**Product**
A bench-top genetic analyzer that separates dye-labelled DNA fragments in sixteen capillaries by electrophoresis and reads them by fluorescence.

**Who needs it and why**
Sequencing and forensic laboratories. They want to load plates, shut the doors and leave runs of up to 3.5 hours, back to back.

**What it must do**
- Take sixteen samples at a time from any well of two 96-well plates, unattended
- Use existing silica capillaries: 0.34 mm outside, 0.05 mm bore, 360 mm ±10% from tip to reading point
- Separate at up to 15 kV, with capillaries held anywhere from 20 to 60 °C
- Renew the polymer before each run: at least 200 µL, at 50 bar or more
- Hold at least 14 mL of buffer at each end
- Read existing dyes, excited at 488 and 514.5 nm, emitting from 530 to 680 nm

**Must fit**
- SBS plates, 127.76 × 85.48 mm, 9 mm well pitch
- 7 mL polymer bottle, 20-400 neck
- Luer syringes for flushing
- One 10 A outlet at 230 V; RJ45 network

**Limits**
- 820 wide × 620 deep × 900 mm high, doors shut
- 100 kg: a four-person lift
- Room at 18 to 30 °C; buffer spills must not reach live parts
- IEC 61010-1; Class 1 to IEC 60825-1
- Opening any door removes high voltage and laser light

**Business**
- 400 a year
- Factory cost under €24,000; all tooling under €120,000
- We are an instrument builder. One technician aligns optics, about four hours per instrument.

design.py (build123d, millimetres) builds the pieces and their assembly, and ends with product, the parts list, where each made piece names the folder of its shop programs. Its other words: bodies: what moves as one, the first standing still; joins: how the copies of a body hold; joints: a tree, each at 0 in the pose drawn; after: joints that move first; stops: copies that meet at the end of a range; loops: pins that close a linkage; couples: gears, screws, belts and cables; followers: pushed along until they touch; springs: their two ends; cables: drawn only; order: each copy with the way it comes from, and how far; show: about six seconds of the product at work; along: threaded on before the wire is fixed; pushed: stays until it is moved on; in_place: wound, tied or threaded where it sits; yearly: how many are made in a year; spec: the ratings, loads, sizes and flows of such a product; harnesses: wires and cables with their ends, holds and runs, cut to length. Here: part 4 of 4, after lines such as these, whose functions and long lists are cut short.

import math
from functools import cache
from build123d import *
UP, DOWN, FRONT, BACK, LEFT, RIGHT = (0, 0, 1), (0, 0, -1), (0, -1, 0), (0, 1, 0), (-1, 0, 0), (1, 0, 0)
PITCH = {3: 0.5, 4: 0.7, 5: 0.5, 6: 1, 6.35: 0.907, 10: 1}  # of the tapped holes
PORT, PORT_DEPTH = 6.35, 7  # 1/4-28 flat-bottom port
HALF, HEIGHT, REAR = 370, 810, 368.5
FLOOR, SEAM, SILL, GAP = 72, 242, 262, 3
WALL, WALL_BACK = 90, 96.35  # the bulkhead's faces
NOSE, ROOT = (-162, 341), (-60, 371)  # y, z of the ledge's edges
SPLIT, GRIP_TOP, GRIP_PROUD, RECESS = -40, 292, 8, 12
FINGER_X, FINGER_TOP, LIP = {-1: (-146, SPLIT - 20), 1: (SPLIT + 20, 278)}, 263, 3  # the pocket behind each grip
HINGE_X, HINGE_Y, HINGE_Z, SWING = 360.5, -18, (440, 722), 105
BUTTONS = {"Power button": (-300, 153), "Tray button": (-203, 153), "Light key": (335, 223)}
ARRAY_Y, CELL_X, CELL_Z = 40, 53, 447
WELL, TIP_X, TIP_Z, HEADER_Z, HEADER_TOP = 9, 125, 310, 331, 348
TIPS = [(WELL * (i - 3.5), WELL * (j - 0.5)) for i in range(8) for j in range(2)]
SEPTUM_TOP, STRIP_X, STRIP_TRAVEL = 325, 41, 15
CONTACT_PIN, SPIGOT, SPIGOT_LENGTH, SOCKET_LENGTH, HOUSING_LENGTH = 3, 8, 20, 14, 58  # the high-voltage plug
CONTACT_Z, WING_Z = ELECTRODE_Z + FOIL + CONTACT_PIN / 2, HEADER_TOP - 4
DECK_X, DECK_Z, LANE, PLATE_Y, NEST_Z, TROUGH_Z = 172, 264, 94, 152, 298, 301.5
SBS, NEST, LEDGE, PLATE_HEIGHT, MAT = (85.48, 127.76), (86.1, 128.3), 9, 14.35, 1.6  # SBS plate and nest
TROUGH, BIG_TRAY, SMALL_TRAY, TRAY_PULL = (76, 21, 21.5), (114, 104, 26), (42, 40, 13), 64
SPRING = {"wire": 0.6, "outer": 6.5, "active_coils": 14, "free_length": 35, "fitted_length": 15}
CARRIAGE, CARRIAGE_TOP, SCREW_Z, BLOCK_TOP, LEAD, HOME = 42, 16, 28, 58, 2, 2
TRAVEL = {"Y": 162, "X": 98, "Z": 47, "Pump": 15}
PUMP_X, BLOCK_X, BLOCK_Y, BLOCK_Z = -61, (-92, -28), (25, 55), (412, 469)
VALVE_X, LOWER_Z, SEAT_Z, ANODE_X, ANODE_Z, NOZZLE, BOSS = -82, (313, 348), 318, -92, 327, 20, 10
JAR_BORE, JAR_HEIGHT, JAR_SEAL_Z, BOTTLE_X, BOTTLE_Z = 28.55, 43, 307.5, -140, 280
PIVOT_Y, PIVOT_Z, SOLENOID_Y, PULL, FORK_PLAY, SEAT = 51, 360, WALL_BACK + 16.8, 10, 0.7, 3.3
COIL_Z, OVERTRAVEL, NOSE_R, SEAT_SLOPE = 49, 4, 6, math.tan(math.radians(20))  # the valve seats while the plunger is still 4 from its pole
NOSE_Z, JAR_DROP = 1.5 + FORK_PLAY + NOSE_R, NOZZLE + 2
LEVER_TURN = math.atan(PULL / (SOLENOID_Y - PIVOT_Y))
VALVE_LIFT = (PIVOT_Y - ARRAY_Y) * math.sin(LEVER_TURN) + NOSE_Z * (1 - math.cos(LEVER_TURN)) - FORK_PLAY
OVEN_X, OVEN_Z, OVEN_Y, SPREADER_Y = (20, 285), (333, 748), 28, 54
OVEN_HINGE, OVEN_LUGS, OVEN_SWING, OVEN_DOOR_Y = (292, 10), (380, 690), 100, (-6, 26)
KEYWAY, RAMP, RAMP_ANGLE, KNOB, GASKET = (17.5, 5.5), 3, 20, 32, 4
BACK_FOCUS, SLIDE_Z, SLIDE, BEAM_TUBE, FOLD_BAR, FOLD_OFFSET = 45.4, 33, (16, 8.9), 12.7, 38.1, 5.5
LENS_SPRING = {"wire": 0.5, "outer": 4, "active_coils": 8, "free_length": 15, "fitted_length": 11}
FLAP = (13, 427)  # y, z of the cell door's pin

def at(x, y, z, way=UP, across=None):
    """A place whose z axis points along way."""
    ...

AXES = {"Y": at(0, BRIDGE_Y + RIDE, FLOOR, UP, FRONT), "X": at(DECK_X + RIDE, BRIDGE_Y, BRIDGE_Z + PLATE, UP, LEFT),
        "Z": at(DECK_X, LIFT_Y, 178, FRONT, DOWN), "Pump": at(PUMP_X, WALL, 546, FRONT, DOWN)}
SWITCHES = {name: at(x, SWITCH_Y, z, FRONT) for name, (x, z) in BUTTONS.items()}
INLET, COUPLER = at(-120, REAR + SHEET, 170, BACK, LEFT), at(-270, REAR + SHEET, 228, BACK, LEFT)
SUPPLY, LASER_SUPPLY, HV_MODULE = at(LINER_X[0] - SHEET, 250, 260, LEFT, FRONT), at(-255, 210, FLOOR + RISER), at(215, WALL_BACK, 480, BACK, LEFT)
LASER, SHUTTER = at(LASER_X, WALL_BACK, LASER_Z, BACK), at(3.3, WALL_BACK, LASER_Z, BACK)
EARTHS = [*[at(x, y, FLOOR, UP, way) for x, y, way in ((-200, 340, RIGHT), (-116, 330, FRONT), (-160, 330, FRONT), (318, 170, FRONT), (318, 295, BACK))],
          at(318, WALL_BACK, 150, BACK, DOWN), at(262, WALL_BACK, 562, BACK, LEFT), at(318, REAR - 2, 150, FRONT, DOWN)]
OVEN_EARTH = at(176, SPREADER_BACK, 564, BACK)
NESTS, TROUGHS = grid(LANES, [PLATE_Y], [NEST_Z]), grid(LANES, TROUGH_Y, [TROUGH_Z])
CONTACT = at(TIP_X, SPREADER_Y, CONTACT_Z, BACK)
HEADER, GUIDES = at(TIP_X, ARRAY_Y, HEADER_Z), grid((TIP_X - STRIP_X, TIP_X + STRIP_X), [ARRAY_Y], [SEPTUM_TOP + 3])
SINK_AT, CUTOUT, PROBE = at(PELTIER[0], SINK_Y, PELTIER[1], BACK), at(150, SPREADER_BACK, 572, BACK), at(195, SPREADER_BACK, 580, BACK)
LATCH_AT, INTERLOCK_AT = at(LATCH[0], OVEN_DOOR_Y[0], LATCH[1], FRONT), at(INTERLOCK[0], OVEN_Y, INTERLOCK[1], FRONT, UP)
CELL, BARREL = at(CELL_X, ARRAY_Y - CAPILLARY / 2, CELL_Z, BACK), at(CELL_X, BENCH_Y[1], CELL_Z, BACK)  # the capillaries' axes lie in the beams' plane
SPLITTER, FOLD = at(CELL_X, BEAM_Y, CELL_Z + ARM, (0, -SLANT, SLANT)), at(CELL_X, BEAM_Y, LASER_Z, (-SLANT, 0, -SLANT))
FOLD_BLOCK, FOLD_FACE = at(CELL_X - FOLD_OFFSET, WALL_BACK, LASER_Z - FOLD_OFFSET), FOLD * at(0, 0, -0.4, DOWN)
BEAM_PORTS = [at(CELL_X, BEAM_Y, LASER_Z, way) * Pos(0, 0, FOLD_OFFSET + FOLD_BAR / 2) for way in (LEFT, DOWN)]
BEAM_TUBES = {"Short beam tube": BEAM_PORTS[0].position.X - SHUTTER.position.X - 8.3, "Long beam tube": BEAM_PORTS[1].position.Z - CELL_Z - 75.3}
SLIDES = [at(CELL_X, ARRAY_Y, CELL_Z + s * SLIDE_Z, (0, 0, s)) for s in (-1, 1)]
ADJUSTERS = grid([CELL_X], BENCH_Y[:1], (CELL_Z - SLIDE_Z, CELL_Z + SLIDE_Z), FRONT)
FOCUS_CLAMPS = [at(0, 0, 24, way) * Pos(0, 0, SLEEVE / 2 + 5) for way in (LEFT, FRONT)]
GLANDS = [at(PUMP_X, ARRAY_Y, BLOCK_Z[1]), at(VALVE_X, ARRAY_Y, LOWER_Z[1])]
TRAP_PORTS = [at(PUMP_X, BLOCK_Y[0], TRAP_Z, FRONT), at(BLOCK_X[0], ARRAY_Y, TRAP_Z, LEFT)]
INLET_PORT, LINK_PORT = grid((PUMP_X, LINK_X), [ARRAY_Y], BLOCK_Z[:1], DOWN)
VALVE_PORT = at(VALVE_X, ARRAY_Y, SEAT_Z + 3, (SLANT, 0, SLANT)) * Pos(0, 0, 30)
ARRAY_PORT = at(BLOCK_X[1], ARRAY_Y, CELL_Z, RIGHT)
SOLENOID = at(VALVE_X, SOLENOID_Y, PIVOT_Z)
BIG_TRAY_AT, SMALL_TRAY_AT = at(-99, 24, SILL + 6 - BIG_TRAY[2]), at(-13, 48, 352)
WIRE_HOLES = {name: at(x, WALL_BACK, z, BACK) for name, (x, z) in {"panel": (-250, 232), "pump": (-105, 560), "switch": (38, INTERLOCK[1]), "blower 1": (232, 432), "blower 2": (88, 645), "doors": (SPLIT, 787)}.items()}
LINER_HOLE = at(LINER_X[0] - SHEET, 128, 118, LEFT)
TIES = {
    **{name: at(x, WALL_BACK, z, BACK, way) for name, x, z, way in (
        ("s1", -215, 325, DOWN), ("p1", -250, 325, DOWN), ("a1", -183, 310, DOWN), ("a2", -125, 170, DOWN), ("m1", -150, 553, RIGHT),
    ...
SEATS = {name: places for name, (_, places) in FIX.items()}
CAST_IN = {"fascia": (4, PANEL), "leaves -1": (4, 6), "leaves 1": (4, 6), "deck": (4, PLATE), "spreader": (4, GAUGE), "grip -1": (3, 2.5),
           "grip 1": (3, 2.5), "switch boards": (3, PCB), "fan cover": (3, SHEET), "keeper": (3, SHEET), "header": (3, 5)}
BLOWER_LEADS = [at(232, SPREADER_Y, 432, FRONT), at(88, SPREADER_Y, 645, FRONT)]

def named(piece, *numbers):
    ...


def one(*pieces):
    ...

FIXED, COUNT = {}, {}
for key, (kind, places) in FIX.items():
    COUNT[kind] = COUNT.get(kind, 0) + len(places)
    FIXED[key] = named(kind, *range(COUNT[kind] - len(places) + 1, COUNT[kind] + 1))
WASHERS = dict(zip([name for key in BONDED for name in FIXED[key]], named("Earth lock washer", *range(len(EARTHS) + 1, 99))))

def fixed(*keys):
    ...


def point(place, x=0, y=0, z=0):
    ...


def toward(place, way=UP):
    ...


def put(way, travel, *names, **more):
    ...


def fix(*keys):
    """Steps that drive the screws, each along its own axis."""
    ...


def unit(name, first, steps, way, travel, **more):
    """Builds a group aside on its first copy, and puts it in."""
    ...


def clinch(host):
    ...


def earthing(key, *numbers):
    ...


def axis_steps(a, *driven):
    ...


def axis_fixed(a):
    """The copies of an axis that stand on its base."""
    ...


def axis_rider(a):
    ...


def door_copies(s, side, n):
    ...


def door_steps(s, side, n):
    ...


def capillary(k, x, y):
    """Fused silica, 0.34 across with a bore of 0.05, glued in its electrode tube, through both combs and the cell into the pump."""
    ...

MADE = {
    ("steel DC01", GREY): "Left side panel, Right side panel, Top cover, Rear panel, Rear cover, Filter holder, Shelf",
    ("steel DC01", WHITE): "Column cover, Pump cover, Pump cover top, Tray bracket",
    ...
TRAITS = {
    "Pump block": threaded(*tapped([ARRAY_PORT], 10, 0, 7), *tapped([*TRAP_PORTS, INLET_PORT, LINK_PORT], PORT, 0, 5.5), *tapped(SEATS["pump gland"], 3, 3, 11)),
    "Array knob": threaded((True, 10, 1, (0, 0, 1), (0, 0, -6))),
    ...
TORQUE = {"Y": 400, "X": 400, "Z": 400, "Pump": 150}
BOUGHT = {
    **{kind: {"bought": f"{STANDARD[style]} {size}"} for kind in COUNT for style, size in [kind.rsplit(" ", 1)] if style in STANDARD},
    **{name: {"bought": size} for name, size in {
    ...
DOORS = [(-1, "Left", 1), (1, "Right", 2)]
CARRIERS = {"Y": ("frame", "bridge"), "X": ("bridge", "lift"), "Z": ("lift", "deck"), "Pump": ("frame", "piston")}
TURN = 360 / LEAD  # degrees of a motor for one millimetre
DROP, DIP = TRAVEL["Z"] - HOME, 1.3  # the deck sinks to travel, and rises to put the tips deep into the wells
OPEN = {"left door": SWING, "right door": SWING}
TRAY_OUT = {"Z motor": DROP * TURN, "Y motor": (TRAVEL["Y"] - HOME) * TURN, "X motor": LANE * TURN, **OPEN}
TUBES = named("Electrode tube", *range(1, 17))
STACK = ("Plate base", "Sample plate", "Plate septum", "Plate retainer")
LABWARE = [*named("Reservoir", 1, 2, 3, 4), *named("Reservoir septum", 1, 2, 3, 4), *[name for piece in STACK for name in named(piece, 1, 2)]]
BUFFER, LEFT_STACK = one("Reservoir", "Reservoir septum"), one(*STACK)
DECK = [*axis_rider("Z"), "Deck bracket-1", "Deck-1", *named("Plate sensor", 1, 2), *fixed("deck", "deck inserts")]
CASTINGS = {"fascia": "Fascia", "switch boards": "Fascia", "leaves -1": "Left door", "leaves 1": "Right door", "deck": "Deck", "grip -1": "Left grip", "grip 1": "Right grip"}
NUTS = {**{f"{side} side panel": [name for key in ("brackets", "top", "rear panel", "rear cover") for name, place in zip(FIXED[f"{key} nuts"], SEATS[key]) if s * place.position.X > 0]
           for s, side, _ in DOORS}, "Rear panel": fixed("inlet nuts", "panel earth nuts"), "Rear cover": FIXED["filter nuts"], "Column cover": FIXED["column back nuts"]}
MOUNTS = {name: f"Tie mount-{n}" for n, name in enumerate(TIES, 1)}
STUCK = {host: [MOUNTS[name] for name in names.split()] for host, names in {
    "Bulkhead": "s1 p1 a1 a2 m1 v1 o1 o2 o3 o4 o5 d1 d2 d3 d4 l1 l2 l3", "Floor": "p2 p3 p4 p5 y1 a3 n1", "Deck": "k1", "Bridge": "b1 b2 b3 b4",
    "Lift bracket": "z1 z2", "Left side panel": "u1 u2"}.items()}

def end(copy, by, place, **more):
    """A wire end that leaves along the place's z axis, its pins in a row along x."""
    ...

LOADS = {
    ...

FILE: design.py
    "oven door": (end("Oven switch-1", "lead", INTERLOCK_AT * at(0, 0, -24, DOWN), pitch=2), "DOORS_A SHUT_A DOORS_B SHUT_B", "AWG26", 0.02),
    "valve": (end("Solenoid-1", "lead", SOLENOID * at(-11, 14.2, COIL_Z - 20.5, BACK)), "SAFE24 VALVE", "AWG24", 0.83),
    "anode": (end("Anode contact-1", "bullet", at(ANODE_X, BLOCK_Y[0] + 80, ANODE_Z, BACK)), "ANODE", "AWG22 silicone", 0.001),
    "cutout": (end("Thermal cutout-1", "spade 4.8", CUTOUT * Pos(0, 0, 12), pitch=10), "TEC_A TEC_LINK", "AWG20", 3),
    "peltier": (end("Peltier module-1", "lead", SINK_AT * at(0, 25, -2, BACK)), "TEC_LINK TEC_B", "AWG20", 3),
    "probe": (end("Thermistor-1", "lead", PROBE * at(0, 11, 4)), "OVEN_NTC GND", "AWG26", 0.001),
    "sink fan": (end("Sink fan-1", "lead", SINK_AT * at(-25, 40, 45, BACK)), "AUX24 FANS", "AWG26", 0.09),
    "high voltage": (end("High voltage module-1", "lead", HV_MODULE * at(48, 15, 18, RIGHT)), "SAFE24 GND HV_SET HV_READ", "AWG24", 0.9),
    "camera": (end("Camera-1", "JST XH 6", BARREL * at(38, 0, 60, RIGHT)), "AUX24 GND CAM_SCK CAM_DATA CAM_CS CAM_TRIG", "AWG26", 0.5),
    "shutter": (end("Shutter-1", "lead", SHUTTER * at(0, 16, 25, BACK)), "SAFE24 SHUTTER", "AWG24", 0.13),
    "laser": (end("Laser supply-1", "JST XH 5", LASER_SUPPLY * at(35, -55, 120)), "SAFE24 LASER_ON LASER_SET LASER_READ GND", "AWG26", 0.01),
    "laser fan": (end("Laser fan-1", "lead", LASER * at(-40, 60, 135, BACK)), "WORK24 EXHAUST", "AWG24", 0.8),
}
PLUGS = {"J1": "supply", "J2": "Y motor,Y home", "J3": "X motor,X home,Z motor,Z home", "J4": "Pump motor,Pump home,encoder", "J5": "valve,anode,lamp 1",
         "J6": "high voltage,camera,lamp 2", "J7": "oven door,blower 1,blower 2,probe,sink fan", "J8": "cutout,peltier", "J9": "shutter,laser fan", "J10": "panel,key,laser",
         "J13": "plate 1,plate 2", "J14": "left door,right door"}
PINS = {ref: [(load, k, net) for load in loads.split(",") for k, net in enumerate(LOADS[load][1].split(), 1)] for ref, loads in PLUGS.items()}
COLOURS = {**dict.fromkeys(("+24V", "AUX24", "WORK24"), "red"), "SAFE24": "orange", "GND": "black", **dict(enumerate(("blue", "white", "yellow", "grey", "violet", "brown"), 1))}


def harness(name, runs, ends=(), wires=(), **more):
    """Ends, holds and the control board's wires follow from what the runs name."""
    stops = dict.fromkeys(stop for run in runs for stop in (run["via"] if "via" in run else run) if isinstance(stop, str))
    ends = {**{stop: LOADS[stop][0] for stop in stops if stop in LOADS}, **{stop: {"board": "Control board-1", "ref": stop} for stop in stops if stop[0] == "J"}, **dict(ends)}
    holds = {stop: {"tie": MOUNTS[stop], "at": point(TIES[stop], z=11 if stop == "u1" else 8), "along": toward(TIES[stop], RIGHT)} for stop in stops if stop in TIES}
    wires = [*wires, *[[net, f"{ref}.{pin}", f"{load}.{k}", f"{LOADS[load][2]} {COLOURS.get(net, COLOURS[k])}", LOADS[load][3]]
                       for ref in stops if ref in PINS for pin, (load, k, net) in enumerate(PINS[ref], 1)]]
    return {"name": name, "after": "@fascia", "ends": ends, "holds": holds, "runs": runs, "wires": wires, **more}


def through(hole):
    return point(WIRE_HOLES[hole], z=8), point(WIRE_HOLES[hole], z=-14)


def stud(n):
    return end(f"Earth stud M4x12-{n}", "ring M4", EARTHS[n - 1] * at(0, 0, 0, RIGHT, UP))


MAINS = (("L", "brown"), ("N", "blue"), ("PE", "green-yellow"))
INTO_BAY = point(LINER_HOLE, z=10), point(LINER_HOLE, z=-10)

HARNESSES = [
    harness("Mains", [["inlet", 135, "n1"], {"via": ["n1", 230, "psu"], "cover": "braid"}, ["n1", 110, "ion"], ["inlet", 145, "earth"], ["psu earth", 65, "n1"], ["ion earth", 65, "n1"]],
            {"inlet": end("Mains inlet-1", "spade 4.8", INLET * at(0, 0, -24, DOWN), pitch=9), "earth": stud(1), "psu earth": stud(2), "ion earth": stud(3),
             "psu": end("Power supply-1", "ferrule", SUPPLY * at(99, -30, 17, UP, BACK), pitch=9.5), "ion": end("Laser supply-1", "ferrule", LASER_SUPPLY * at(70, -10, 40, RIGHT), pitch=9.5)},
            [*[[net, f"{to} earth.1" if net == "PE" else f"inlet.{k}", f"{to}.{k}", f"1 mm2 {colour}", amps * (net != "PE")] for to, amps in (("psu", 1.2), ("ion", 7)) for k, (net, colour) in enumerate(MAINS, 1)],
             ["PE", "inlet.3", "earth.1", "1.5 mm2 green-yellow"], ["PE", "psu earth.1", "psu.4", "1 mm2 green-yellow"]]),  # the last earths 0 V, and with it the anode
    *[harness(f"{name} earth", [["frame", length, "stud"]], {"frame": stud(n), "stud": far}, [["PE", "frame.1", "stud.1", "1.5 mm2 green-yellow"]])
      for name, n, length, far in (("Bulkhead", 4, 105, stud(6)), ("Rear panel", 5, 105, stud(8)), ("Oven", 7, 105, end(*FIXED["oven earth"], "ring M4", OVEN_EARTH * at(0, 0, 0, RIGHT, UP))))],
    harness("Supply", [["J1", 80, "s1", 145, "supply"]]),
    harness("Panel", [["J10", 75, "p1"], {"via": ["p1", 315, *through("panel"), "p2"], "cover": "braid"}, ["p1", 135, "laser"], ["p2", 165, "panel"],
                      ["p2", 190, "p3", 225, "p4", 205, "p5", 195, "key"]]),
    harness("Autosampler", [["J2", 95, "a1", 160, "a2", 175, *INTO_BAY, "y1", 140, "Y motor"], ["J3", 95, "a1"], ["J13", 115, "a1"], ["y1", 65, "Y home"], ["a2", 165, *INTO_BAY, "a3"],
                            {"via": ["a3", 275, [-66, 300, 84], [-38, 338, 112], "b1"], "cover": "braid"}, ["b1", 100, "b2", 75, "b3"], ["b2", 80, "b4", 120, "X motor"], ["b4", 45, "X home"],
                            {"via": ["b3", 185, [205, 286, 143], [238, 286, 174], "z1"], "cover": "braid"}, ["z1", 105, "z2", 85, "Z motor"], ["z2", 110, [130, 165, 190], "Z home"],
                            ["z1", 130, [160, 270, 225], "k1", 65, "plate 1"], ["k1", 65, "plate 2"]]),
    harness("Pump", [["J4", 70, "m1", 125, *through("pump"), "Pump motor"], ["m1", 125, *through("pump"), "Pump home"], ["m1", 125, *through("pump"), "encoder"]]),
    harness("Valve", [["J5", 70, "v1", 85, "anode"], ["v1", 70, "lamp 1"], ["J5", 100, "valve"]]),
    harness("Oven", [["J7", 85, "o1", 115, "o2", 70, "o3", 90, "o4", 195, "o5", 180, *through("blower 1"), point(BLOWER_LEADS[0]), "blower 1"], ["J8", 100, "o1"],
                     ["o2", 120, *through("switch"), "oven door"], ["o3", 195, *through("blower 2"), point(BLOWER_LEADS[1]), "blower 2"],
                     ["o4", 60, "cutout"], ["o4", 95, "peltier"], ["o4", 105, "probe"], ["o4", 85, "sink fan"]]),
    harness("Detector", [["J6", 85, "d1", 175, "d2", 135, [70, 105, 346], "d3", 140, "high voltage"], ["d3", 190, "camera"], ["d3", 205, "d4", 140, [305, 112, 345], "lamp 2"]]),
    harness("Laser control", [["J9", 60, "l1"], {"via": ["l1", 285, [-150, 135, 572], "l2"], "cover": "braid"}, ["l2", 65, "shutter"], ["l1", 165, "laser fan"], ["J14", 65, "l1"],
                              ["l2", 150, [-12, 108, 625], [-20, 106, 680], "l3", 165, *through("doors"), "left door"], ["l3", 165, *through("doors"), "right door"]]),
    *[harness(name, [["ion", *way, "head"]], {"ion": end("Laser supply-1", by, LASER_SUPPLY * at(-55, y, 120)), "head": end("Laser-1", "lead", LASER * at(-130, 60, z, BACK))},
              cables=[{"kind": kind, "d": d, "from": "ion", "to": "head", "cores": [[net, str(k), str(k), COLOURS[k], amps] for k, net in enumerate(nets.split(), 1)]}])
      for name, way, by, y, z, kind, d, nets, amps in (
          ("Laser umbilical", (205, "u1", 204, [-333, 212, 490]), "lead", 50, 90, "4x1.5 screened cable", 9, "TUBE_ANODE HEATER_1 HEATER_2 TUBE_RETURN", 8),
          ("Light feedback", (202, "u2", 201, [-335, 177, 490]), "JST XH 4", 10, 65, "4x0.25 screened cable", 5, "LIGHT LIGHT_RETURN OVERHEAT_1 OVERHEAT_2", 0.02))],
    harness("High voltage", [["module", 145, [TIP_X + 25, 150, CONTACT_Z + 25], "cathode"]],
            {"module": end("High voltage module-1", "bullet", HV_MODULE * at(35, -35, 24, FRONT), fitted_in_place=True), "cathode": end("Contact socket-1", "lead", CONTACT * Pos(0, 0, HOUSING_LENGTH + 0.5))},
            cables=[{"kind": "1x0.5 PVC-sheathed cable 30 kV", "d": 4, "from": "module", "to": "cathode", "cores": [["CATHODE", "1", "1", "white", 0.001]]}]),
    harness("Ethernet", [["J11", 280, "socket"]], {"socket": end("Ethernet socket-1", "RJ45", COUPLER * at(0, 0, -30, DOWN))}, cables=[{"kind": "Cat6", "d": 5, "from": "J11", "to": "socket"}]),
]


def joint(name, kind, base, place, axis, span, **more):
    return {"name": name, "type": kind, "on": base, "moves": more.pop("moves", name), "at": list(place), "axis": list(axis), "range": list(span), **more}


def act(name, moved, end, grip, place, by, curve, hold="Floor-1"):
    return {"act": name, "joint": moved, "from": 0, "to": end, "grip": grip, "at": list(place), "hold": hold, "by": by, "curve": curve, "source": "worked"}


product = {
    "name": "16-capillary electrophoresis genetic analyzer",
    "yearly": 400,
    "pieces": {**{name: {"folder": name.lower().replace(" ", "_"), "material": material, "finish": finish, **TRAITS.get(name, {})}
                  for (material, finish), names in MADE.items() for name in names.split(", ")}, **BOUGHT},
    "bodies": {
        "frame": ["Floor-1"],
        **{f"{side.lower()} door": door_copies(s, side, n) for s, side, n in DOORS},
        **{name.lower(): [f"{name}-1", f"Tact plunger-{n}"] for n, name in enumerate(BUTTONS, 1)},
        **{f"{a} motor": [f"{a} lead screw-1"] for a in AXES},
        "bridge": [*axis_rider("Y"), "Carriage-5", "Nut block-4", *fixed("Idler rider"), "Bridge-1", *axis_fixed("X"), *STUCK["Bridge"], *fixed("Bridge anchors")],
        "lift": [*axis_rider("X"), "Lift bracket-1", *axis_fixed("Z"), *STUCK["Lift bracket"], *fixed("Lift bracket anchors")],
        "deck": DECK + STUCK["Deck"] + [name for name in LABWARE if name not in BUFFER + LEFT_STACK],
        "buffer reservoir": BUFFER,
        "plate stack": LEFT_STACK,
        "piston": [*axis_rider("Pump"), "Piston-1", "Set screw-1"],
        "solenoid": one("Solenoid plunger", "Plunger pin"),
        "valve lever": ["Valve lever-1"],
        "valve": ["Valve pin-1"],
        "anode jar": ["Anode jar-1"],
        "bottle cap": ["Bottle cap-1"],
        "array knob": ["Array knob-1"],
        **{f"trap fitting {n}": [f"Luer fitting-{n}"] for n in (1, 2)},
        "stripper": ["Stripper plate-1", *named("Shoulder screw", 1, 2)],
        "oven door": one("Oven door", "Oven gasket", "Door pad", "Door insulation"),
        "oven latch": one("Latch knob", "Latch pin", "Latch clip"),
        "interlock": ["Oven switch plunger-1"],
        "cell door": one("Cell door", "Cell pad"),
        "cell screw": [*fixed("cell door"), "Retaining washer-1"],
        "drip tray": ["Drip tray-1"],
        **{f"condenser {n}": [f"Lens slide-{n}", f"Condenser lens-{n}"] for n in (1, 2)},
        **{f"beam screw {n}": [f"Adjusting screw-{n}"] for n in (1, 2)},
    },
    "joins": [
        *[[name, "Floor-1", "weld"] for name in named("Plinth", 1, 2) + named("Foot boss", 1, 2, 3, 4)],  # MIG stitches
        ["Pump cover top-1", "Pump cover-1", "weld"], ["Duct-1", "Duct flange-1", "weld"],  # TIG
        *[[name, CASTINGS.get(key, "Oven shell") + "-1", "overmould"] for key in CAST_IN for name in FIXED[f"{key} inserts"]],
        *[[name, f"{host}-1", "press"] for host, names in NUTS.items() for name in names],
        *[[f"Hinge pin-{n}", f"Hinge bracket-{n}", "press"] for n in (1, 2, 3, 4)],
        *[[name, f"{side} door-1", "glue"] for _, side, n in DOORS for name in (f"{side} window-1", f"Strike plate-{n}", f"Door magnet-{n}")],
        *[[f"{name}-1", f"Tact plunger-{n}", "press"] for n, name in enumerate(BUTTONS, 1)],
        *[[f"Reservoir septum-{n}", f"Reservoir-{n}", "press"] for n in (1, 2, 3, 4)],
        *[[name, f"{host}-1", "glue"] for host, names in STUCK.items() for name in names],
        *[[f"Plate retainer-{n}", f"Plate base-{n}", "snap"] for n in (1, 2)],
        *[[f"Condenser lens-{n}", f"Lens slide-{n}", "glue"] for n in (1, 2)],
        *[[name, f"{host}-1", how] for host, how, names in [
            ("Top cover", "snap", named("Door switch", 1, 2)), ("Fascia", "snap", ["Magnetic catch-1"]), ("Bay liner", "snap", ["Liner grommet-1"]), ("Rear panel", "snap", ["Ethernet socket-1"]),
            ("Bulkhead", "snap", named("Grommet", *range(1, 7))), ("Spreader", "snap", named("Small grommet", 1, 2)), ("Oven shell", "snap", ["Oven switch-1"]),
            ("Fascia", "glue", named("Light pipe", 1, 2, 3)), ("Bulkhead", "glue", named("LED lamp", 1, 2)),
            ("Panel board", "solder", named("Tact switch", 1, 2)), ("Key board", "solder", ["Tact switch-3"]), ("Electrode plate", "solder", [*TUBES, "Contact pin-1"]),
            ("Deck", "rests", named("Reservoir", 2, 3, 4) + ["Plate base-2"]), ("Tray bracket", "rests", ["Small drip tray-1"]),  # all lift out
            ("Filter holder", "rests", ["Air filter-1"]), ("Bottle holder", "rests", ["Polymer bottle-1"]),
            ("Detection block", "rests", ["Cell base-1"]),  # the cell door's pad also presses it onto its seat
            ("Lower block", "glue", one("Anode", "Anode contact")),  # silver-filled where the two meet
            ("Lever post", "press", ["Lever pin-1"]), ("Solenoid plunger", "press", ["Plunger pin-1"]),
            ("Header", "glue", one("Contact pin", "Potting", "Header sill")), ("Bundle head", "glue", ["Bundle potting-1"]),
            ("Latch knob", "press", ["Latch pin-1"]), ("Detection block", "press", ["Cell door pin-1"]),
            ("Bundle head", "crimp", ["Ferrule-1"]),  # the knob squeezes it on, in its cone
            ("Supply tube", "crimp", ["Tube nut-1"]), ("Interconnect tube", "crimp", named("Tube nut", 2, 3)),  # the nut turns freely and its ferrule grips
            ("Cell base", "glue", ["Cell cover-1"]), ("Cell door", "glue", ["Cell pad-1"]), ("Oven shell", "glue", ["Array pad-1", *named("Hinge pin", 5, 6)]),
            ("Spreader", "glue", named("Comb", 1, 2) + one("Gutter", "Drain tube", "Oven insulation")), ("Oven door", "glue", one("Oven gasket", "Door pad", "Door insulation")),
            ("Detection block", "glue", named("Mirror", 1, 2, 3) + one("Beam splitter", "Imaging lens", "Emission filter", "Prism")),
            ("Deck", "glue", named("Plate sensor", 1, 2)), ("Contact housing", "press", ["Contact seal-1"]), ("Contact housing", "glue", ["Contact potting-1"]),
            ("Mirror plate", "glue", ["Mirror-4"]), ("Mirror housing", "glue", one(*BEAM_TUBES)), ("Lens barrel", "glue", ["Imaging lens-2"])] for name in names],
    ],
    "joints": [
        *[joint(f"{side.lower()} door", "hinge", "frame", (s * HINGE_X, HINGE_Y, HINGE_Z[0]), (0, 0, s), (0, SWING), lifts_off=True,
                holds_by=["Magnetic catch-1", f"Strike plate-{n}"]) for s, side, n in DOORS],
        *[joint(name.lower(), "slide", "frame", point(place), BACK, (0, 0.3)) for name, place in SWITCHES.items()],
        *[joint(name, kind, CARRIERS[a][0], point(AXES[a], z=SCREW_Z), toward(AXES[a], way), (-HOME * rate, (TRAVEL[a] - HOME) * rate), moves=body,
                **({"after": {"Z motor": DROP * TURN}} if a in "XY" else {}))
          for a in AXES for name, kind, body, way, rate in ((f"{a} motor", "hinge", f"{a} motor", LEFT, TURN), (f"{a} travel", "slide", CARRIERS[a][1], RIGHT, 1))],
        joint("buffer reservoir", "slide", "deck", point(TROUGHS[0]), UP, (0, 25), comes_out=True, holds_by="hand", after=TRAY_OUT),
        # Each plate is presented beside the array: the left one with the deck run left, the right one with the deck at home
        joint("plate stack", "slide", "deck", point(NESTS[0]), UP, (0, 45), comes_out=True, holds_by="hand", after=TRAY_OUT),
        joint("drip tray", "slide", "frame", point(BIG_TRAY_AT), FRONT, (0, TRAY_PULL), lifts_off=True, after=OPEN),
        *[joint(f"beam screw {n}", "screw", "frame", point(place), FRONT, (-360, 360), pitch=PITCH[5]) for n, place in enumerate(ADJUSTERS, 1)],
        *[joint(f"condenser {n}", "slide", "frame", point(place), FRONT, (-0.6, 0.6)) for n, place in enumerate(SLIDES, 1)],
        joint("solenoid", "slide", "frame", point(SOLENOID), UP, (0, PULL)),
        joint("valve lever", "hinge", "frame", (VALVE_X, PIVOT_Y, PIVOT_Z), RIGHT, (0, math.degrees(LEVER_TURN))),
        joint("valve", "slide", "frame", point(GLANDS[1]), DOWN, (-0.1, VALVE_LIFT + 0.1)),  # fork and seat end its travel 0.1 sooner each way
        # Its O-ring holds the jar when seated; further down it is in the hand, which carries it upright 40 forward in the drip tray and lifts it out
        joint("anode jar", "slide", "frame", (VALVE_X, ARRAY_Y, JAR_SEAL_Z), DOWN, (0, JAR_DROP), comes_out=True, holds_by=["Jar seal-1", "Anode jar-1"], after=OPEN),
        # In use the bottle is lifted from its holder and turned, and the cap stays on the tube
        joint("bottle cap", "screw", "frame", (BOTTLE_X, ARRAY_Y, BOTTLE_Z + 42), UP, (0, 1080), pitch=3.18, comes_out=True, after=OPEN),
        joint("array knob", "screw", "frame", point(ARRAY_PORT), RIGHT, (0, 6 * 360), pitch=PITCH[10], comes_out=True, after=OPEN),
        *[joint(f"trap fitting {n}", "screw", "frame", point(place), toward(place), (0, 6 * 360), pitch=PITCH[PORT], comes_out=True, after=OPEN) for n, place in enumerate(TRAP_PORTS, 1)],
        joint("stripper", "slide", "frame", point(GUIDES[0]), DOWN, (-HOME, STRIP_TRAVEL)),
        joint("oven door", "hinge", "frame", (*OVEN_HINGE, OVEN_LUGS[0]), UP, (0, OVEN_SWING), after={**OPEN, "oven latch": 90}),
        joint("oven latch", "hinge", "oven door", point(LATCH_AT), FRONT, (0, 90), holds_by=["Latch pin-1", "Keeper-1"], after=OPEN),
        joint("interlock", "slide", "frame", point(INTERLOCK_AT), FRONT, (0, 3)),
        joint("cell door", "hinge", "frame", (CELL_X, *FLAP), RIGHT, (0, 138), after={**OPEN, "oven latch": 90, "oven door": OVEN_SWING, "cell screw": 3240}),
        # Off its thread, it hangs in the cell door by its retaining washer
        joint("cell screw", "screw", "frame", point(SEATS["cell door"][0]), FRONT, (0, 3240), pitch=0.5, comes_out=True, after={**OPEN, "oven latch": 90, "oven door": OVEN_SWING}),
    ],
    "couples": [{"follows": f"{a} travel", "drive": f"{a} motor", "ratio": 1 / TURN, "between": [f"Lead nut-{n}", f"{a} lead screw-1"]} for n, a in enumerate(AXES, 1)],
    "loops": [{"between": ["valve lever", "solenoid"], "type": "slot", "at": point(SOLENOID), "axis": RIGHT, "along": BACK}],
    "followers": [{"joint": "valve", "between": ["Valve pin-1", "Valve lever-1"], "pushed": True},
                  {"joint": "stripper", "between": ["Stripper plate-1", "Reservoir septum-1", "Plate retainer-1"], "toward": 1},
                  {"joint": "interlock", "between": ["Oven switch plunger-1", "Oven door-1"], "toward": 1},
                  *[{"joint": f"condenser {n}", "between": [f"Lens slide-{n}", f"Adjusting screw-{n}"], "toward": 1} for n in (1, 2)]],
    "stops": [*[{"joint": f"{a} travel", "at": end, "between": [f"Carriage-{n}", f"{stop}-{n}"]}
                for n, a in enumerate(AXES, 1) for end, stop in ((-HOME, "Motor mount"), (TRAVEL[a] - HOME, "End block"))],
              *[{"joint": f"{side.lower()} door", "at": SWING, "between": [f"Hinge leaf-{2 * n}", f"Hinge bracket-{2 * n}"]} for _, side, n in DOORS],
              {"joint": "valve lever", "at": 0, "between": ["Valve lever-1", "Bulkhead-1"]},
              *[{"joint": "drip tray", "at": end, "between": ["Drip tray-1", stop]} for end, stop in ((0, "Shelf-1"), (TRAY_PULL, "Fascia-1"))],
              {"joint": "stripper", "at": STRIP_TRAVEL, "between": ["Shoulder screw-1", "Header-1"]},
              {"joint": "oven door", "at": OVEN_SWING, "between": ["Oven door-1", "Oven shell-1"]},
              {"joint": "oven latch", "at": 90, "between": ["Latch pin-1", "Oven shell-1"]}],
    "springs": [*[{"copy": f"Stripper spring-{n}", "from": ["stripper", point(place)], "to": ["frame", point(place, z=SPRING["fitted_length"])]} for n, place in enumerate(GUIDES, 1)],
                *[{"copy": f"Lens spring-{n}", "from": [f"condenser {n}", point(Pos(0, SLIDE[0] / 2) * place)], "to": ["frame", point(Pos(0, SLIDE[0] / 2 + LENS_SPRING["fitted_length"]) * place)]}
                  for n, place in enumerate(SLIDES, 1)]],
    "cables": [capillary(k, x, y) for k, (x, y) in enumerate(TIPS)],
    "harnesses": HARNESSES,
    "order": [
        {"put": ["Floor-1"]}, put(DOWN, 20, *named("Foot boss", 1, 2, 3, 4)), put(DOWN, 20, "Plinth-1"), put(DOWN, 20, "Plinth-2"),
        *[step for n in (1, 2, 3, 4) for step in unit(f"foot {n}", f"Levelling foot-{n}", [put(UP, 35, f"Lock nut-{n}")], DOWN, 30)],
        put(UP, 10, *named("Supply standoff", 1, 2, 3, 4)), put(UP, 20, "Laser supply-1", "Y rail-2"), *fix("laser supply", "Idler rail"), put(BACK, 50, "Carriage-5"),
        *earthing("earth", 1, 2, 3, 4, 5),
        put(UP, 10, *STUCK["Floor"]), *fix("Floor anchors"),
        *axis_steps("Y"), put(UP, 20, "Nut block-4"), put(UP, 20, "Bridge-1"), *fix("Y rider"), put(UP, 10, *STUCK["Bridge"]), *fix("Bridge anchors"), *axis_steps("X"), *fix("Idler rider"),
        *unit("lift", "Lift bracket-1", axis_steps("Z"), UP, 130), *fix("X rider"),
        put(UP, 10, *STUCK["Lift bracket"]), *fix("Lift bracket anchors"),
        *unit("deck", "Deck-1", [*fix("deck inserts"), put(UP, 15, *named("Plate sensor", 1, 2)), put(BACK, 10, *STUCK["Deck"]), put(DOWN, 20, "Deck bracket-1"), *fix("deck")], UP, 60), *fix("Z rider"),
        put(UP, 30, *named("Reservoir", 1, 2, 3, 4)), put(UP, 10, *named("Reservoir septum", 1, 2, 3, 4)), *[put(UP, 30, *named(piece, 1, 2)) for piece in STACK],
        *unit("bulkhead", "Bulkhead-1", [
            put(FRONT, 20, *named("Pillar", *range(1, 7)), *named("Block pin", 1, 2, 3, 4), *named("LED lamp", 1, 2), "Shelf-1"),
            *fix("pillars", "block pins", "shelf"), *earthing("bulkhead earth", 6, 7), put(FRONT, 20, "Bottle holder-1"), *fix("bottle holder"),
            put(BACK, 20, "Laser-1"), put(BACK, 80, "Shutter-1", *named("Grommet", *range(1, 7)), *STUCK["Bulkhead"]), *fix("laser", "shutter"),
            *unit("contact", "Contact housing-1", [put(FRONT, 60, "Contact socket-1"), {"put": ["Contact potting-1"], "in_place": "poured"}, put(FRONT, 25, "Contact seal-1")], FRONT, 25),
            *unit("optics", "Detection block-1", [
                put(LEFT, 35, *named("Mirror", 1, 2, 3), *one("Beam splitter", "Imaging lens", "Emission filter", "Prism")), put(FRONT, 45, *named("Lens spring", 1, 2)),
                *[step for n, place in enumerate(SLIDES, 1) for step in unit(f"condenser {n}", f"Lens slide-{n}", [put(toward(place), 10, f"Condenser lens-{n}")], LEFT, 35)],
                put(FRONT, 20, *named("Adjusting screw", 1, 2)),
                put(LEFT, 10, "Detection block lid-1"), *fix("bench lid"), *unit("barrel", "Lens barrel-1", [put(FRONT, 15, "Imaging lens-2")], BACK, 10), *fix("barrel"),
                put(BACK, 25, "Camera sleeve-1"), *[put(toward(BARREL * place), 8, f"Set screw-{n}") for n, place in enumerate(FOCUS_CLAMPS, 2)], put(BACK, 10, "Camera-1")], BACK, 100), *fix("bench"),
            *unit("fold", "Mirror housing-1", [
                *[put(toward(place), 10, *one(name)) for name, place in zip(BEAM_TUBES, BEAM_PORTS)], put(toward(FOLD_FACE), 5, "Mirror seal-1"),
                *unit("fold mirror", "Mirror plate-1", [put(toward(FOLD), 5, "Mirror-4")], toward(FOLD_FACE), 10), *fix("mirror plate")], BACK, 40), *fix("mirror housing"),
            *unit("oven", "Oven shell-1", [
                *fix("spreader inserts", "fan cover inserts", "keeper inserts", "header inserts"), put(UP, 20, *named("Hinge pin", 5, 6)), put(UP, 20, *named("Hinge washer", 5, 6)),
                *unit("spreader", "Spreader-1", [put(FRONT, 20, *named("Oven blower", 1, 2), *named("Comb", 1, 2), *named("Small grommet", 1, 2), "Gutter-1"), *fix("blowers"),
                                                 put(BACK, 20, *one("Thermal cutout", "Thermistor")), *fix("sensors", "oven earth")], BACK, 60), *fix("spreader"),
                *[put(BACK, 50, name) for name in one("Oven insulation", "Heat block", "Peltier module", "Heat sink", "Sink fan")],
                put(FRONT, 40, *named("Disc spring", 1, 2, 3, 4)), *fix("heat block", "sink", "sink fan"),
                put(FRONT, 30, "Oven switch-1", "Oven switch plunger-1"), put(FRONT, 20, *one("Keeper", "Array pad")), *fix("keeper")], FRONT, 100),
            *fix("oven"), *unit("header", "Header-1", [
                *unit("electrodes", "Electrode plate-1", [put(DOWN, 15, *TUBES)], UP, 45), put(BACK, 35, "Contact pin-1"), {"put": ["Potting-1"], "in_place": "poured"}, put(UP, 5, "Header sill-1"),
                put(DOWN, 40, *named("Stripper spring", 1, 2)), put(DOWN, 25, "Stripper plate-1"), put(UP, 30, *named("Shoulder screw", 1, 2))], FRONT, 60), *fix("header"),
            *unit("cell", "Cell base-1", [put(BACK, 5, "Cell cover-1")], FRONT, 40),
            *unit("cell door", "Cell door-1", [put(BACK, 5, "Cell pad-1"), *fix("cell door"), put(BACK, 8, "Retaining washer-1")], FRONT, 35), put(RIGHT, 70, "Cell door pin-1"),
            *unit("lever", "Lever post-1", [put(DOWN, 20, "Valve lever-1"), put(RIGHT, 20, "Lever pin-1")], FRONT, 40), *fix("lever post"),
            put(BACK, 20, "Solenoid-1", "Solenoid plunger-1"), *fix("solenoid"), put(RIGHT, 15, "Plunger pin-1"),
            *unit("lower block", "Lower block-1", [
                put(BACK, 35, "Anode contact-1"), put(DOWN, 30, "Anode-1"), put(DOWN, 25, "Jar seal-1"), put(UP, 15, "Rod seal-2"), put(UP, 15, "Gland-2"), *fix("valve gland"),
                put(UP, 40, "Valve pin-1")], FRONT, 90),
            *axis_steps("Pump", *unit("pump block", "Pump block-1", [
                *[put(UP, 25, name) for name in ("Rod seal-3", "Trap ring-1", "Rod seal-1", "Gland-1")], *fix("pump gland"),
                put(FRONT, 10, "Luer fitting-1"), put(LEFT, 10, "Luer fitting-2"), put(DOWN, 10, "Check valve-1"),
                *unit("bundle head", "Bundle head-1", [{"put": ["Bundle potting-1"], "in_place": "poured"}, put(LEFT, 10, "Ferrule-1")], RIGHT, 20), put(RIGHT, 25, "Array knob-1")], FRONT, 40), *fix("blocks"),
                put(UP, 30, "Piston-1")), *fix("Pump rider"), put(FRONT, 10, "Set screw-1"),
            put(FRONT, 20, "Tray bracket-1"), *fix("tray bracket"), put(UP, 12, "Small drip tray-1"),
            *unit("bottle", "Polymer bottle-1", [put(UP, 12, "Bottle cap-1")], UP, 30),
            put(DOWN, 10, *named("Tube nut", 1, 2)), put(toward(VALVE_PORT), 8, "Tube nut-3"), {"put": one("Supply tube", "Interconnect tube"), "in_place": "threaded"},
            put(BACK, 20, "High voltage module-1", *named("Standoff", *range(1, 9))), *fix("hv module"),
            put(BACK, 20, "Laser fan-1", "Control board-1"), *unit("duct", "Duct flange-1", [put(BACK, 10, "Duct-1")], BACK, 10), *fix("exhaust", "control board")], UP, 270),
        put(FRONT, 20, *named("Angle", 1, 2)), *fix("angles"),
        *unit("liner", "Bay liner-1", [put(LEFT, 20, "Power supply-1", "Liner grommet-1"), *fix("supply")], BACK, 280), *fix("liner"),
        *[step for s, side, _ in DOORS for step in unit(f"{side} side", f"{side} side panel-1", [
            *clinch(f"{side} side panel"), *[put(RIGHT, 60, name) for name in STUCK.get(f"{side} side panel", [])]], (s, 0, 0), 60)],
        *[{"put": [WASHERS[name]], "path": [[0, 0, 10], [-place.position.X / 10, 0, 0], [0, math.copysign(250, place.position.Y - WALL), 0]]} for name, place in zip(FIXED["sides"], SEATS["sides"])],
        *fix("sides", "post"), *unit("column cover", "Column cover-1", clinch("Column cover"), FRONT, 100), *fix("column", "column back"),
        *unit("rear panel", "Rear panel-1", [*clinch("Rear panel"), *earthing("panel earth", 8), put(BACK, 40, "Mains inlet-1", "Ethernet socket-1"), *fix("inlet")], BACK, 40), *fix("rear panel"),
        *unit("fascia", "Fascia-1", [
            *fix("fascia inserts", "switch boards inserts"), put(FRONT, 25, *named("Light pipe", 1, 2, 3), "Magnetic catch-1"),
            *unit("panel board", "Panel board-1", [*[put(FRONT, 10, f"Tact switch-{n}", f"Tact plunger-{n}") for n in (1, 2)], put(FRONT, 10, "Power button-1", "Tray button-1")], BACK, 40),
            *unit("key board", "Key board-1", [put(FRONT, 10, "Tact switch-3", "Tact plunger-3"), put(FRONT, 10, "Light key-1")], BACK, 40), *fix("switch boards")], FRONT, 170),
        *fix("fascia"), put(FRONT, 20, "Blower cover-1"), *fix("fan cover"), {"put": ["Drain tube-1"], "in_place": "threaded"},
        # Now the laser runs: fold mirror, condensers and camera are set on the filled array before the covers go on
        put(FRONT, 20, "Upper block cover-1", "Lower block cover-1"), *fix("block covers"),
        *unit("pump cover", "Pump cover-1", [put(UP, 10, "Pump cover top-1")], FRONT, 80), *fix("pump cover"),
        {"put": ["Drip tray-1"], "path": [[0, 1 - TRAY_PULL, 0], [0, 0, 40]]}, {"put": ["Anode jar-1"], "path": [[0, 0, -JAR_DROP], [0, -40, 0], [0, 0, 40]]},
        *unit("oven door", "Oven door-1", [put(BACK, 45, "Door insulation-1", "Oven gasket-1"), put(BACK, 5, "Door pad-1"), put(FRONT, 45, "Latch knob-1"), put(LEFT, 12, "Latch clip-1")],
              UP, 16, turn={"at": [*OVEN_HINGE, 0], "axis": UP, "angle": 60}), put(LEFT, 40, "Latch pin-1"),
        put(FRONT, 20, *named("Hinge bracket", 1, 2, 3, 4)), *fix("brackets"), put(UP, 20, *named("Hinge pin", 1, 2, 3, 4)), put(UP, 20, *named("Hinge washer", 1, 2, 3, 4)),
        *unit("top cover", "Top cover-1", [put(FRONT, 20, *named("Door switch", 1, 2))], UP, 40), *fix("top"),
        *unit("rear cover", "Rear cover-1", clinch("Rear cover"), BACK, 20), *fix("rear cover"), put(BACK, 20, "Filter holder-1"), *fix("filter"), put(UP, 150, "Air filter-1"),
        *[step for door in DOORS for step in door_steps(*door)],
    ],
    "spec": {
        "size": [2 * HALF, 560, HEIGHT], "volts": 230, "watts": 1900, "bar": 55, "range_c": [18, 65], "meets": ["water"],
        "wetted": one("Pump block", "Lower block", "Piston", "Valve pin", "Rod seal", "Supply tube", "Interconnect tube", "Anode jar", "Reservoir", "Reservoir septum", "Plate septum", "Electrode tube",
                      "Check valve", "Ferrule", "Bundle head", "Bundle potting", "Trap ring", "Luer fitting", "Anode", "Polymer bottle"),
        "mates": [["Plate base-1", "SBS nest"], ["Sample plate-1", "SBS plate"], ["Sample plate-1", "wells 96"], ["Stripper plate-1", "pitch 9"], ["Luer fitting-1", "luer female"],
                  ["Pump block-1", "1/4-28 port"], ["Bottle cap-1", "20-400 cap"], ["Camera sleeve-1", "C-mount male"]],
        "flows": [{"of": "water", "bar": 55, "in": point(LINK_PORT, z=-20), "out": [VALVE_X, ARRAY_Y, LOWER_Z[0] - 20], "open": {"solenoid": 0}, "shut": {"solenoid": PULL}, "bore": 1.5}],
        "work": [{"drive": f"{a} motor", "by": "motor", "out": f"{a} travel", "travel": TRAVEL[a], "newtons": force, "rated": TORQUE[a]} for a, force in zip(AXES, (15, 10, 50, 110))],
        "acts": [
            act("key press", "tray button", 0.3, "Tray button-1", point(SWITCHES["Tray button"], z=24), ["the switch's dome"], [[0, 0], [0.2, 5], [0.25, 3], [0.3, 5.5]]),
            *[act("door", f"{side.lower()} door", SWING, f"{side} grip-1", (SPLIT + 45 * s, NOSE[0] - GRIP_PROUD + LIP, SEAM + 8), ["Magnetic catch-1"], [[0, 17], [1, 1.5], [4, 1], [SWING, 1]]) for s, side, _ in DOORS],
            act("plate in nest", "plate stack", 45, "Plate base-1", point(NESTS[0], -NEST[0] / 2 - 2, -40, 12), [["Plate base-1", "Deck-1"]], [[0, 1.2], [45, 1.2]]),
            act("lift", "buffer reservoir", 25, "Reservoir-1", point(TROUGHS[0], 0, -TROUGH[1] / 2, 18), [["Reservoir-1", "Deck-1"]], [[0, 0.12], [25, 0.12]]),
            act("pull off the anode jar", "anode jar", JAR_DROP, "Anode jar-1", (VALVE_X, ARRAY_Y - 17, 290), [["Jar seal-1", "Anode jar-1"]], [[0, 22], [1, 13], [3.5, 13], [5.5, 0], [JAR_DROP, 0]]),
            act("screw cap", "bottle cap", 1080, "Bottle cap-1", (BOTTLE_X, ARRAY_Y - 12.5, BOTTLE_Z + 38), [["Bottle cap-1", "Polymer bottle-1"]], [[0, 200], [30, 10], [1080, 5]], "Polymer bottle-1"),
            {"act": "luer slip", "mate": "luer male", "from": 0, "to": 5.5, "grip": "Luer fitting-1", "at": point(TRAP_PORTS[0], z=14), "hold": "Floor-1", "by": ["the taper's wedging"],
             "curve": [[0, 0], [5, 2], [5.5, 27]], "source": "worked"},
            act("turn the oven latch", "oven latch", 90, "Latch knob-1", point(LATCH_AT, KNOB / 2, 0, 6), [["Latch pin-1", "Keeper-1"], "back pressure of the gasket"], [[0, 150], [50, 150], [75, 20], [90, 10]]),
            act("swing the oven door", "oven door", OVEN_SWING, "Oven door-1", (OVEN_X[0], 5, 620), [["Oven door-1", "Hinge washer-5"]], [[0, 0.3], [OVEN_SWING, 0.3]]),
            act("undo the cell's screw", "cell screw", 3240, *FIXED["cell door"], point(SEATS["cell door"][0], 6, 0, 6), [[*FIXED["cell door"], "Cell door-1"]], [[0, 100], [30, 3], [3240, 2]]),
            act("fitting nut", "array knob", 360, "Array knob-1", point(ARRAY_PORT, -11, 0, 7), [["Array knob-1", "Ferrule-1"]], [[0, 300], [90, 20], [360, 5]]),
        ],
    },
    "show": [{"light": True, "seconds": 0.3}, {"move": {"solenoid": PULL}, "seconds": 0.2}, {"move": {"Pump motor": 12 * TURN}, "seconds": 0.7},
             {"move": {"solenoid": 0, "Z motor": DROP * TURN}, "seconds": 0.6}, {"move": {"Y motor": (PLATE_Y - ARRAY_Y + WELL) * TURN}, "seconds": 0.8},
             {"move": {"Z motor": -DIP * TURN}, "seconds": 0.6}, {"move": OPEN, "seconds": 1.2}, {"move": {"oven latch": 90}, "seconds": 0.4}, {"move": {"oven door": OVEN_SWING}, "seconds": 1.2}],
}
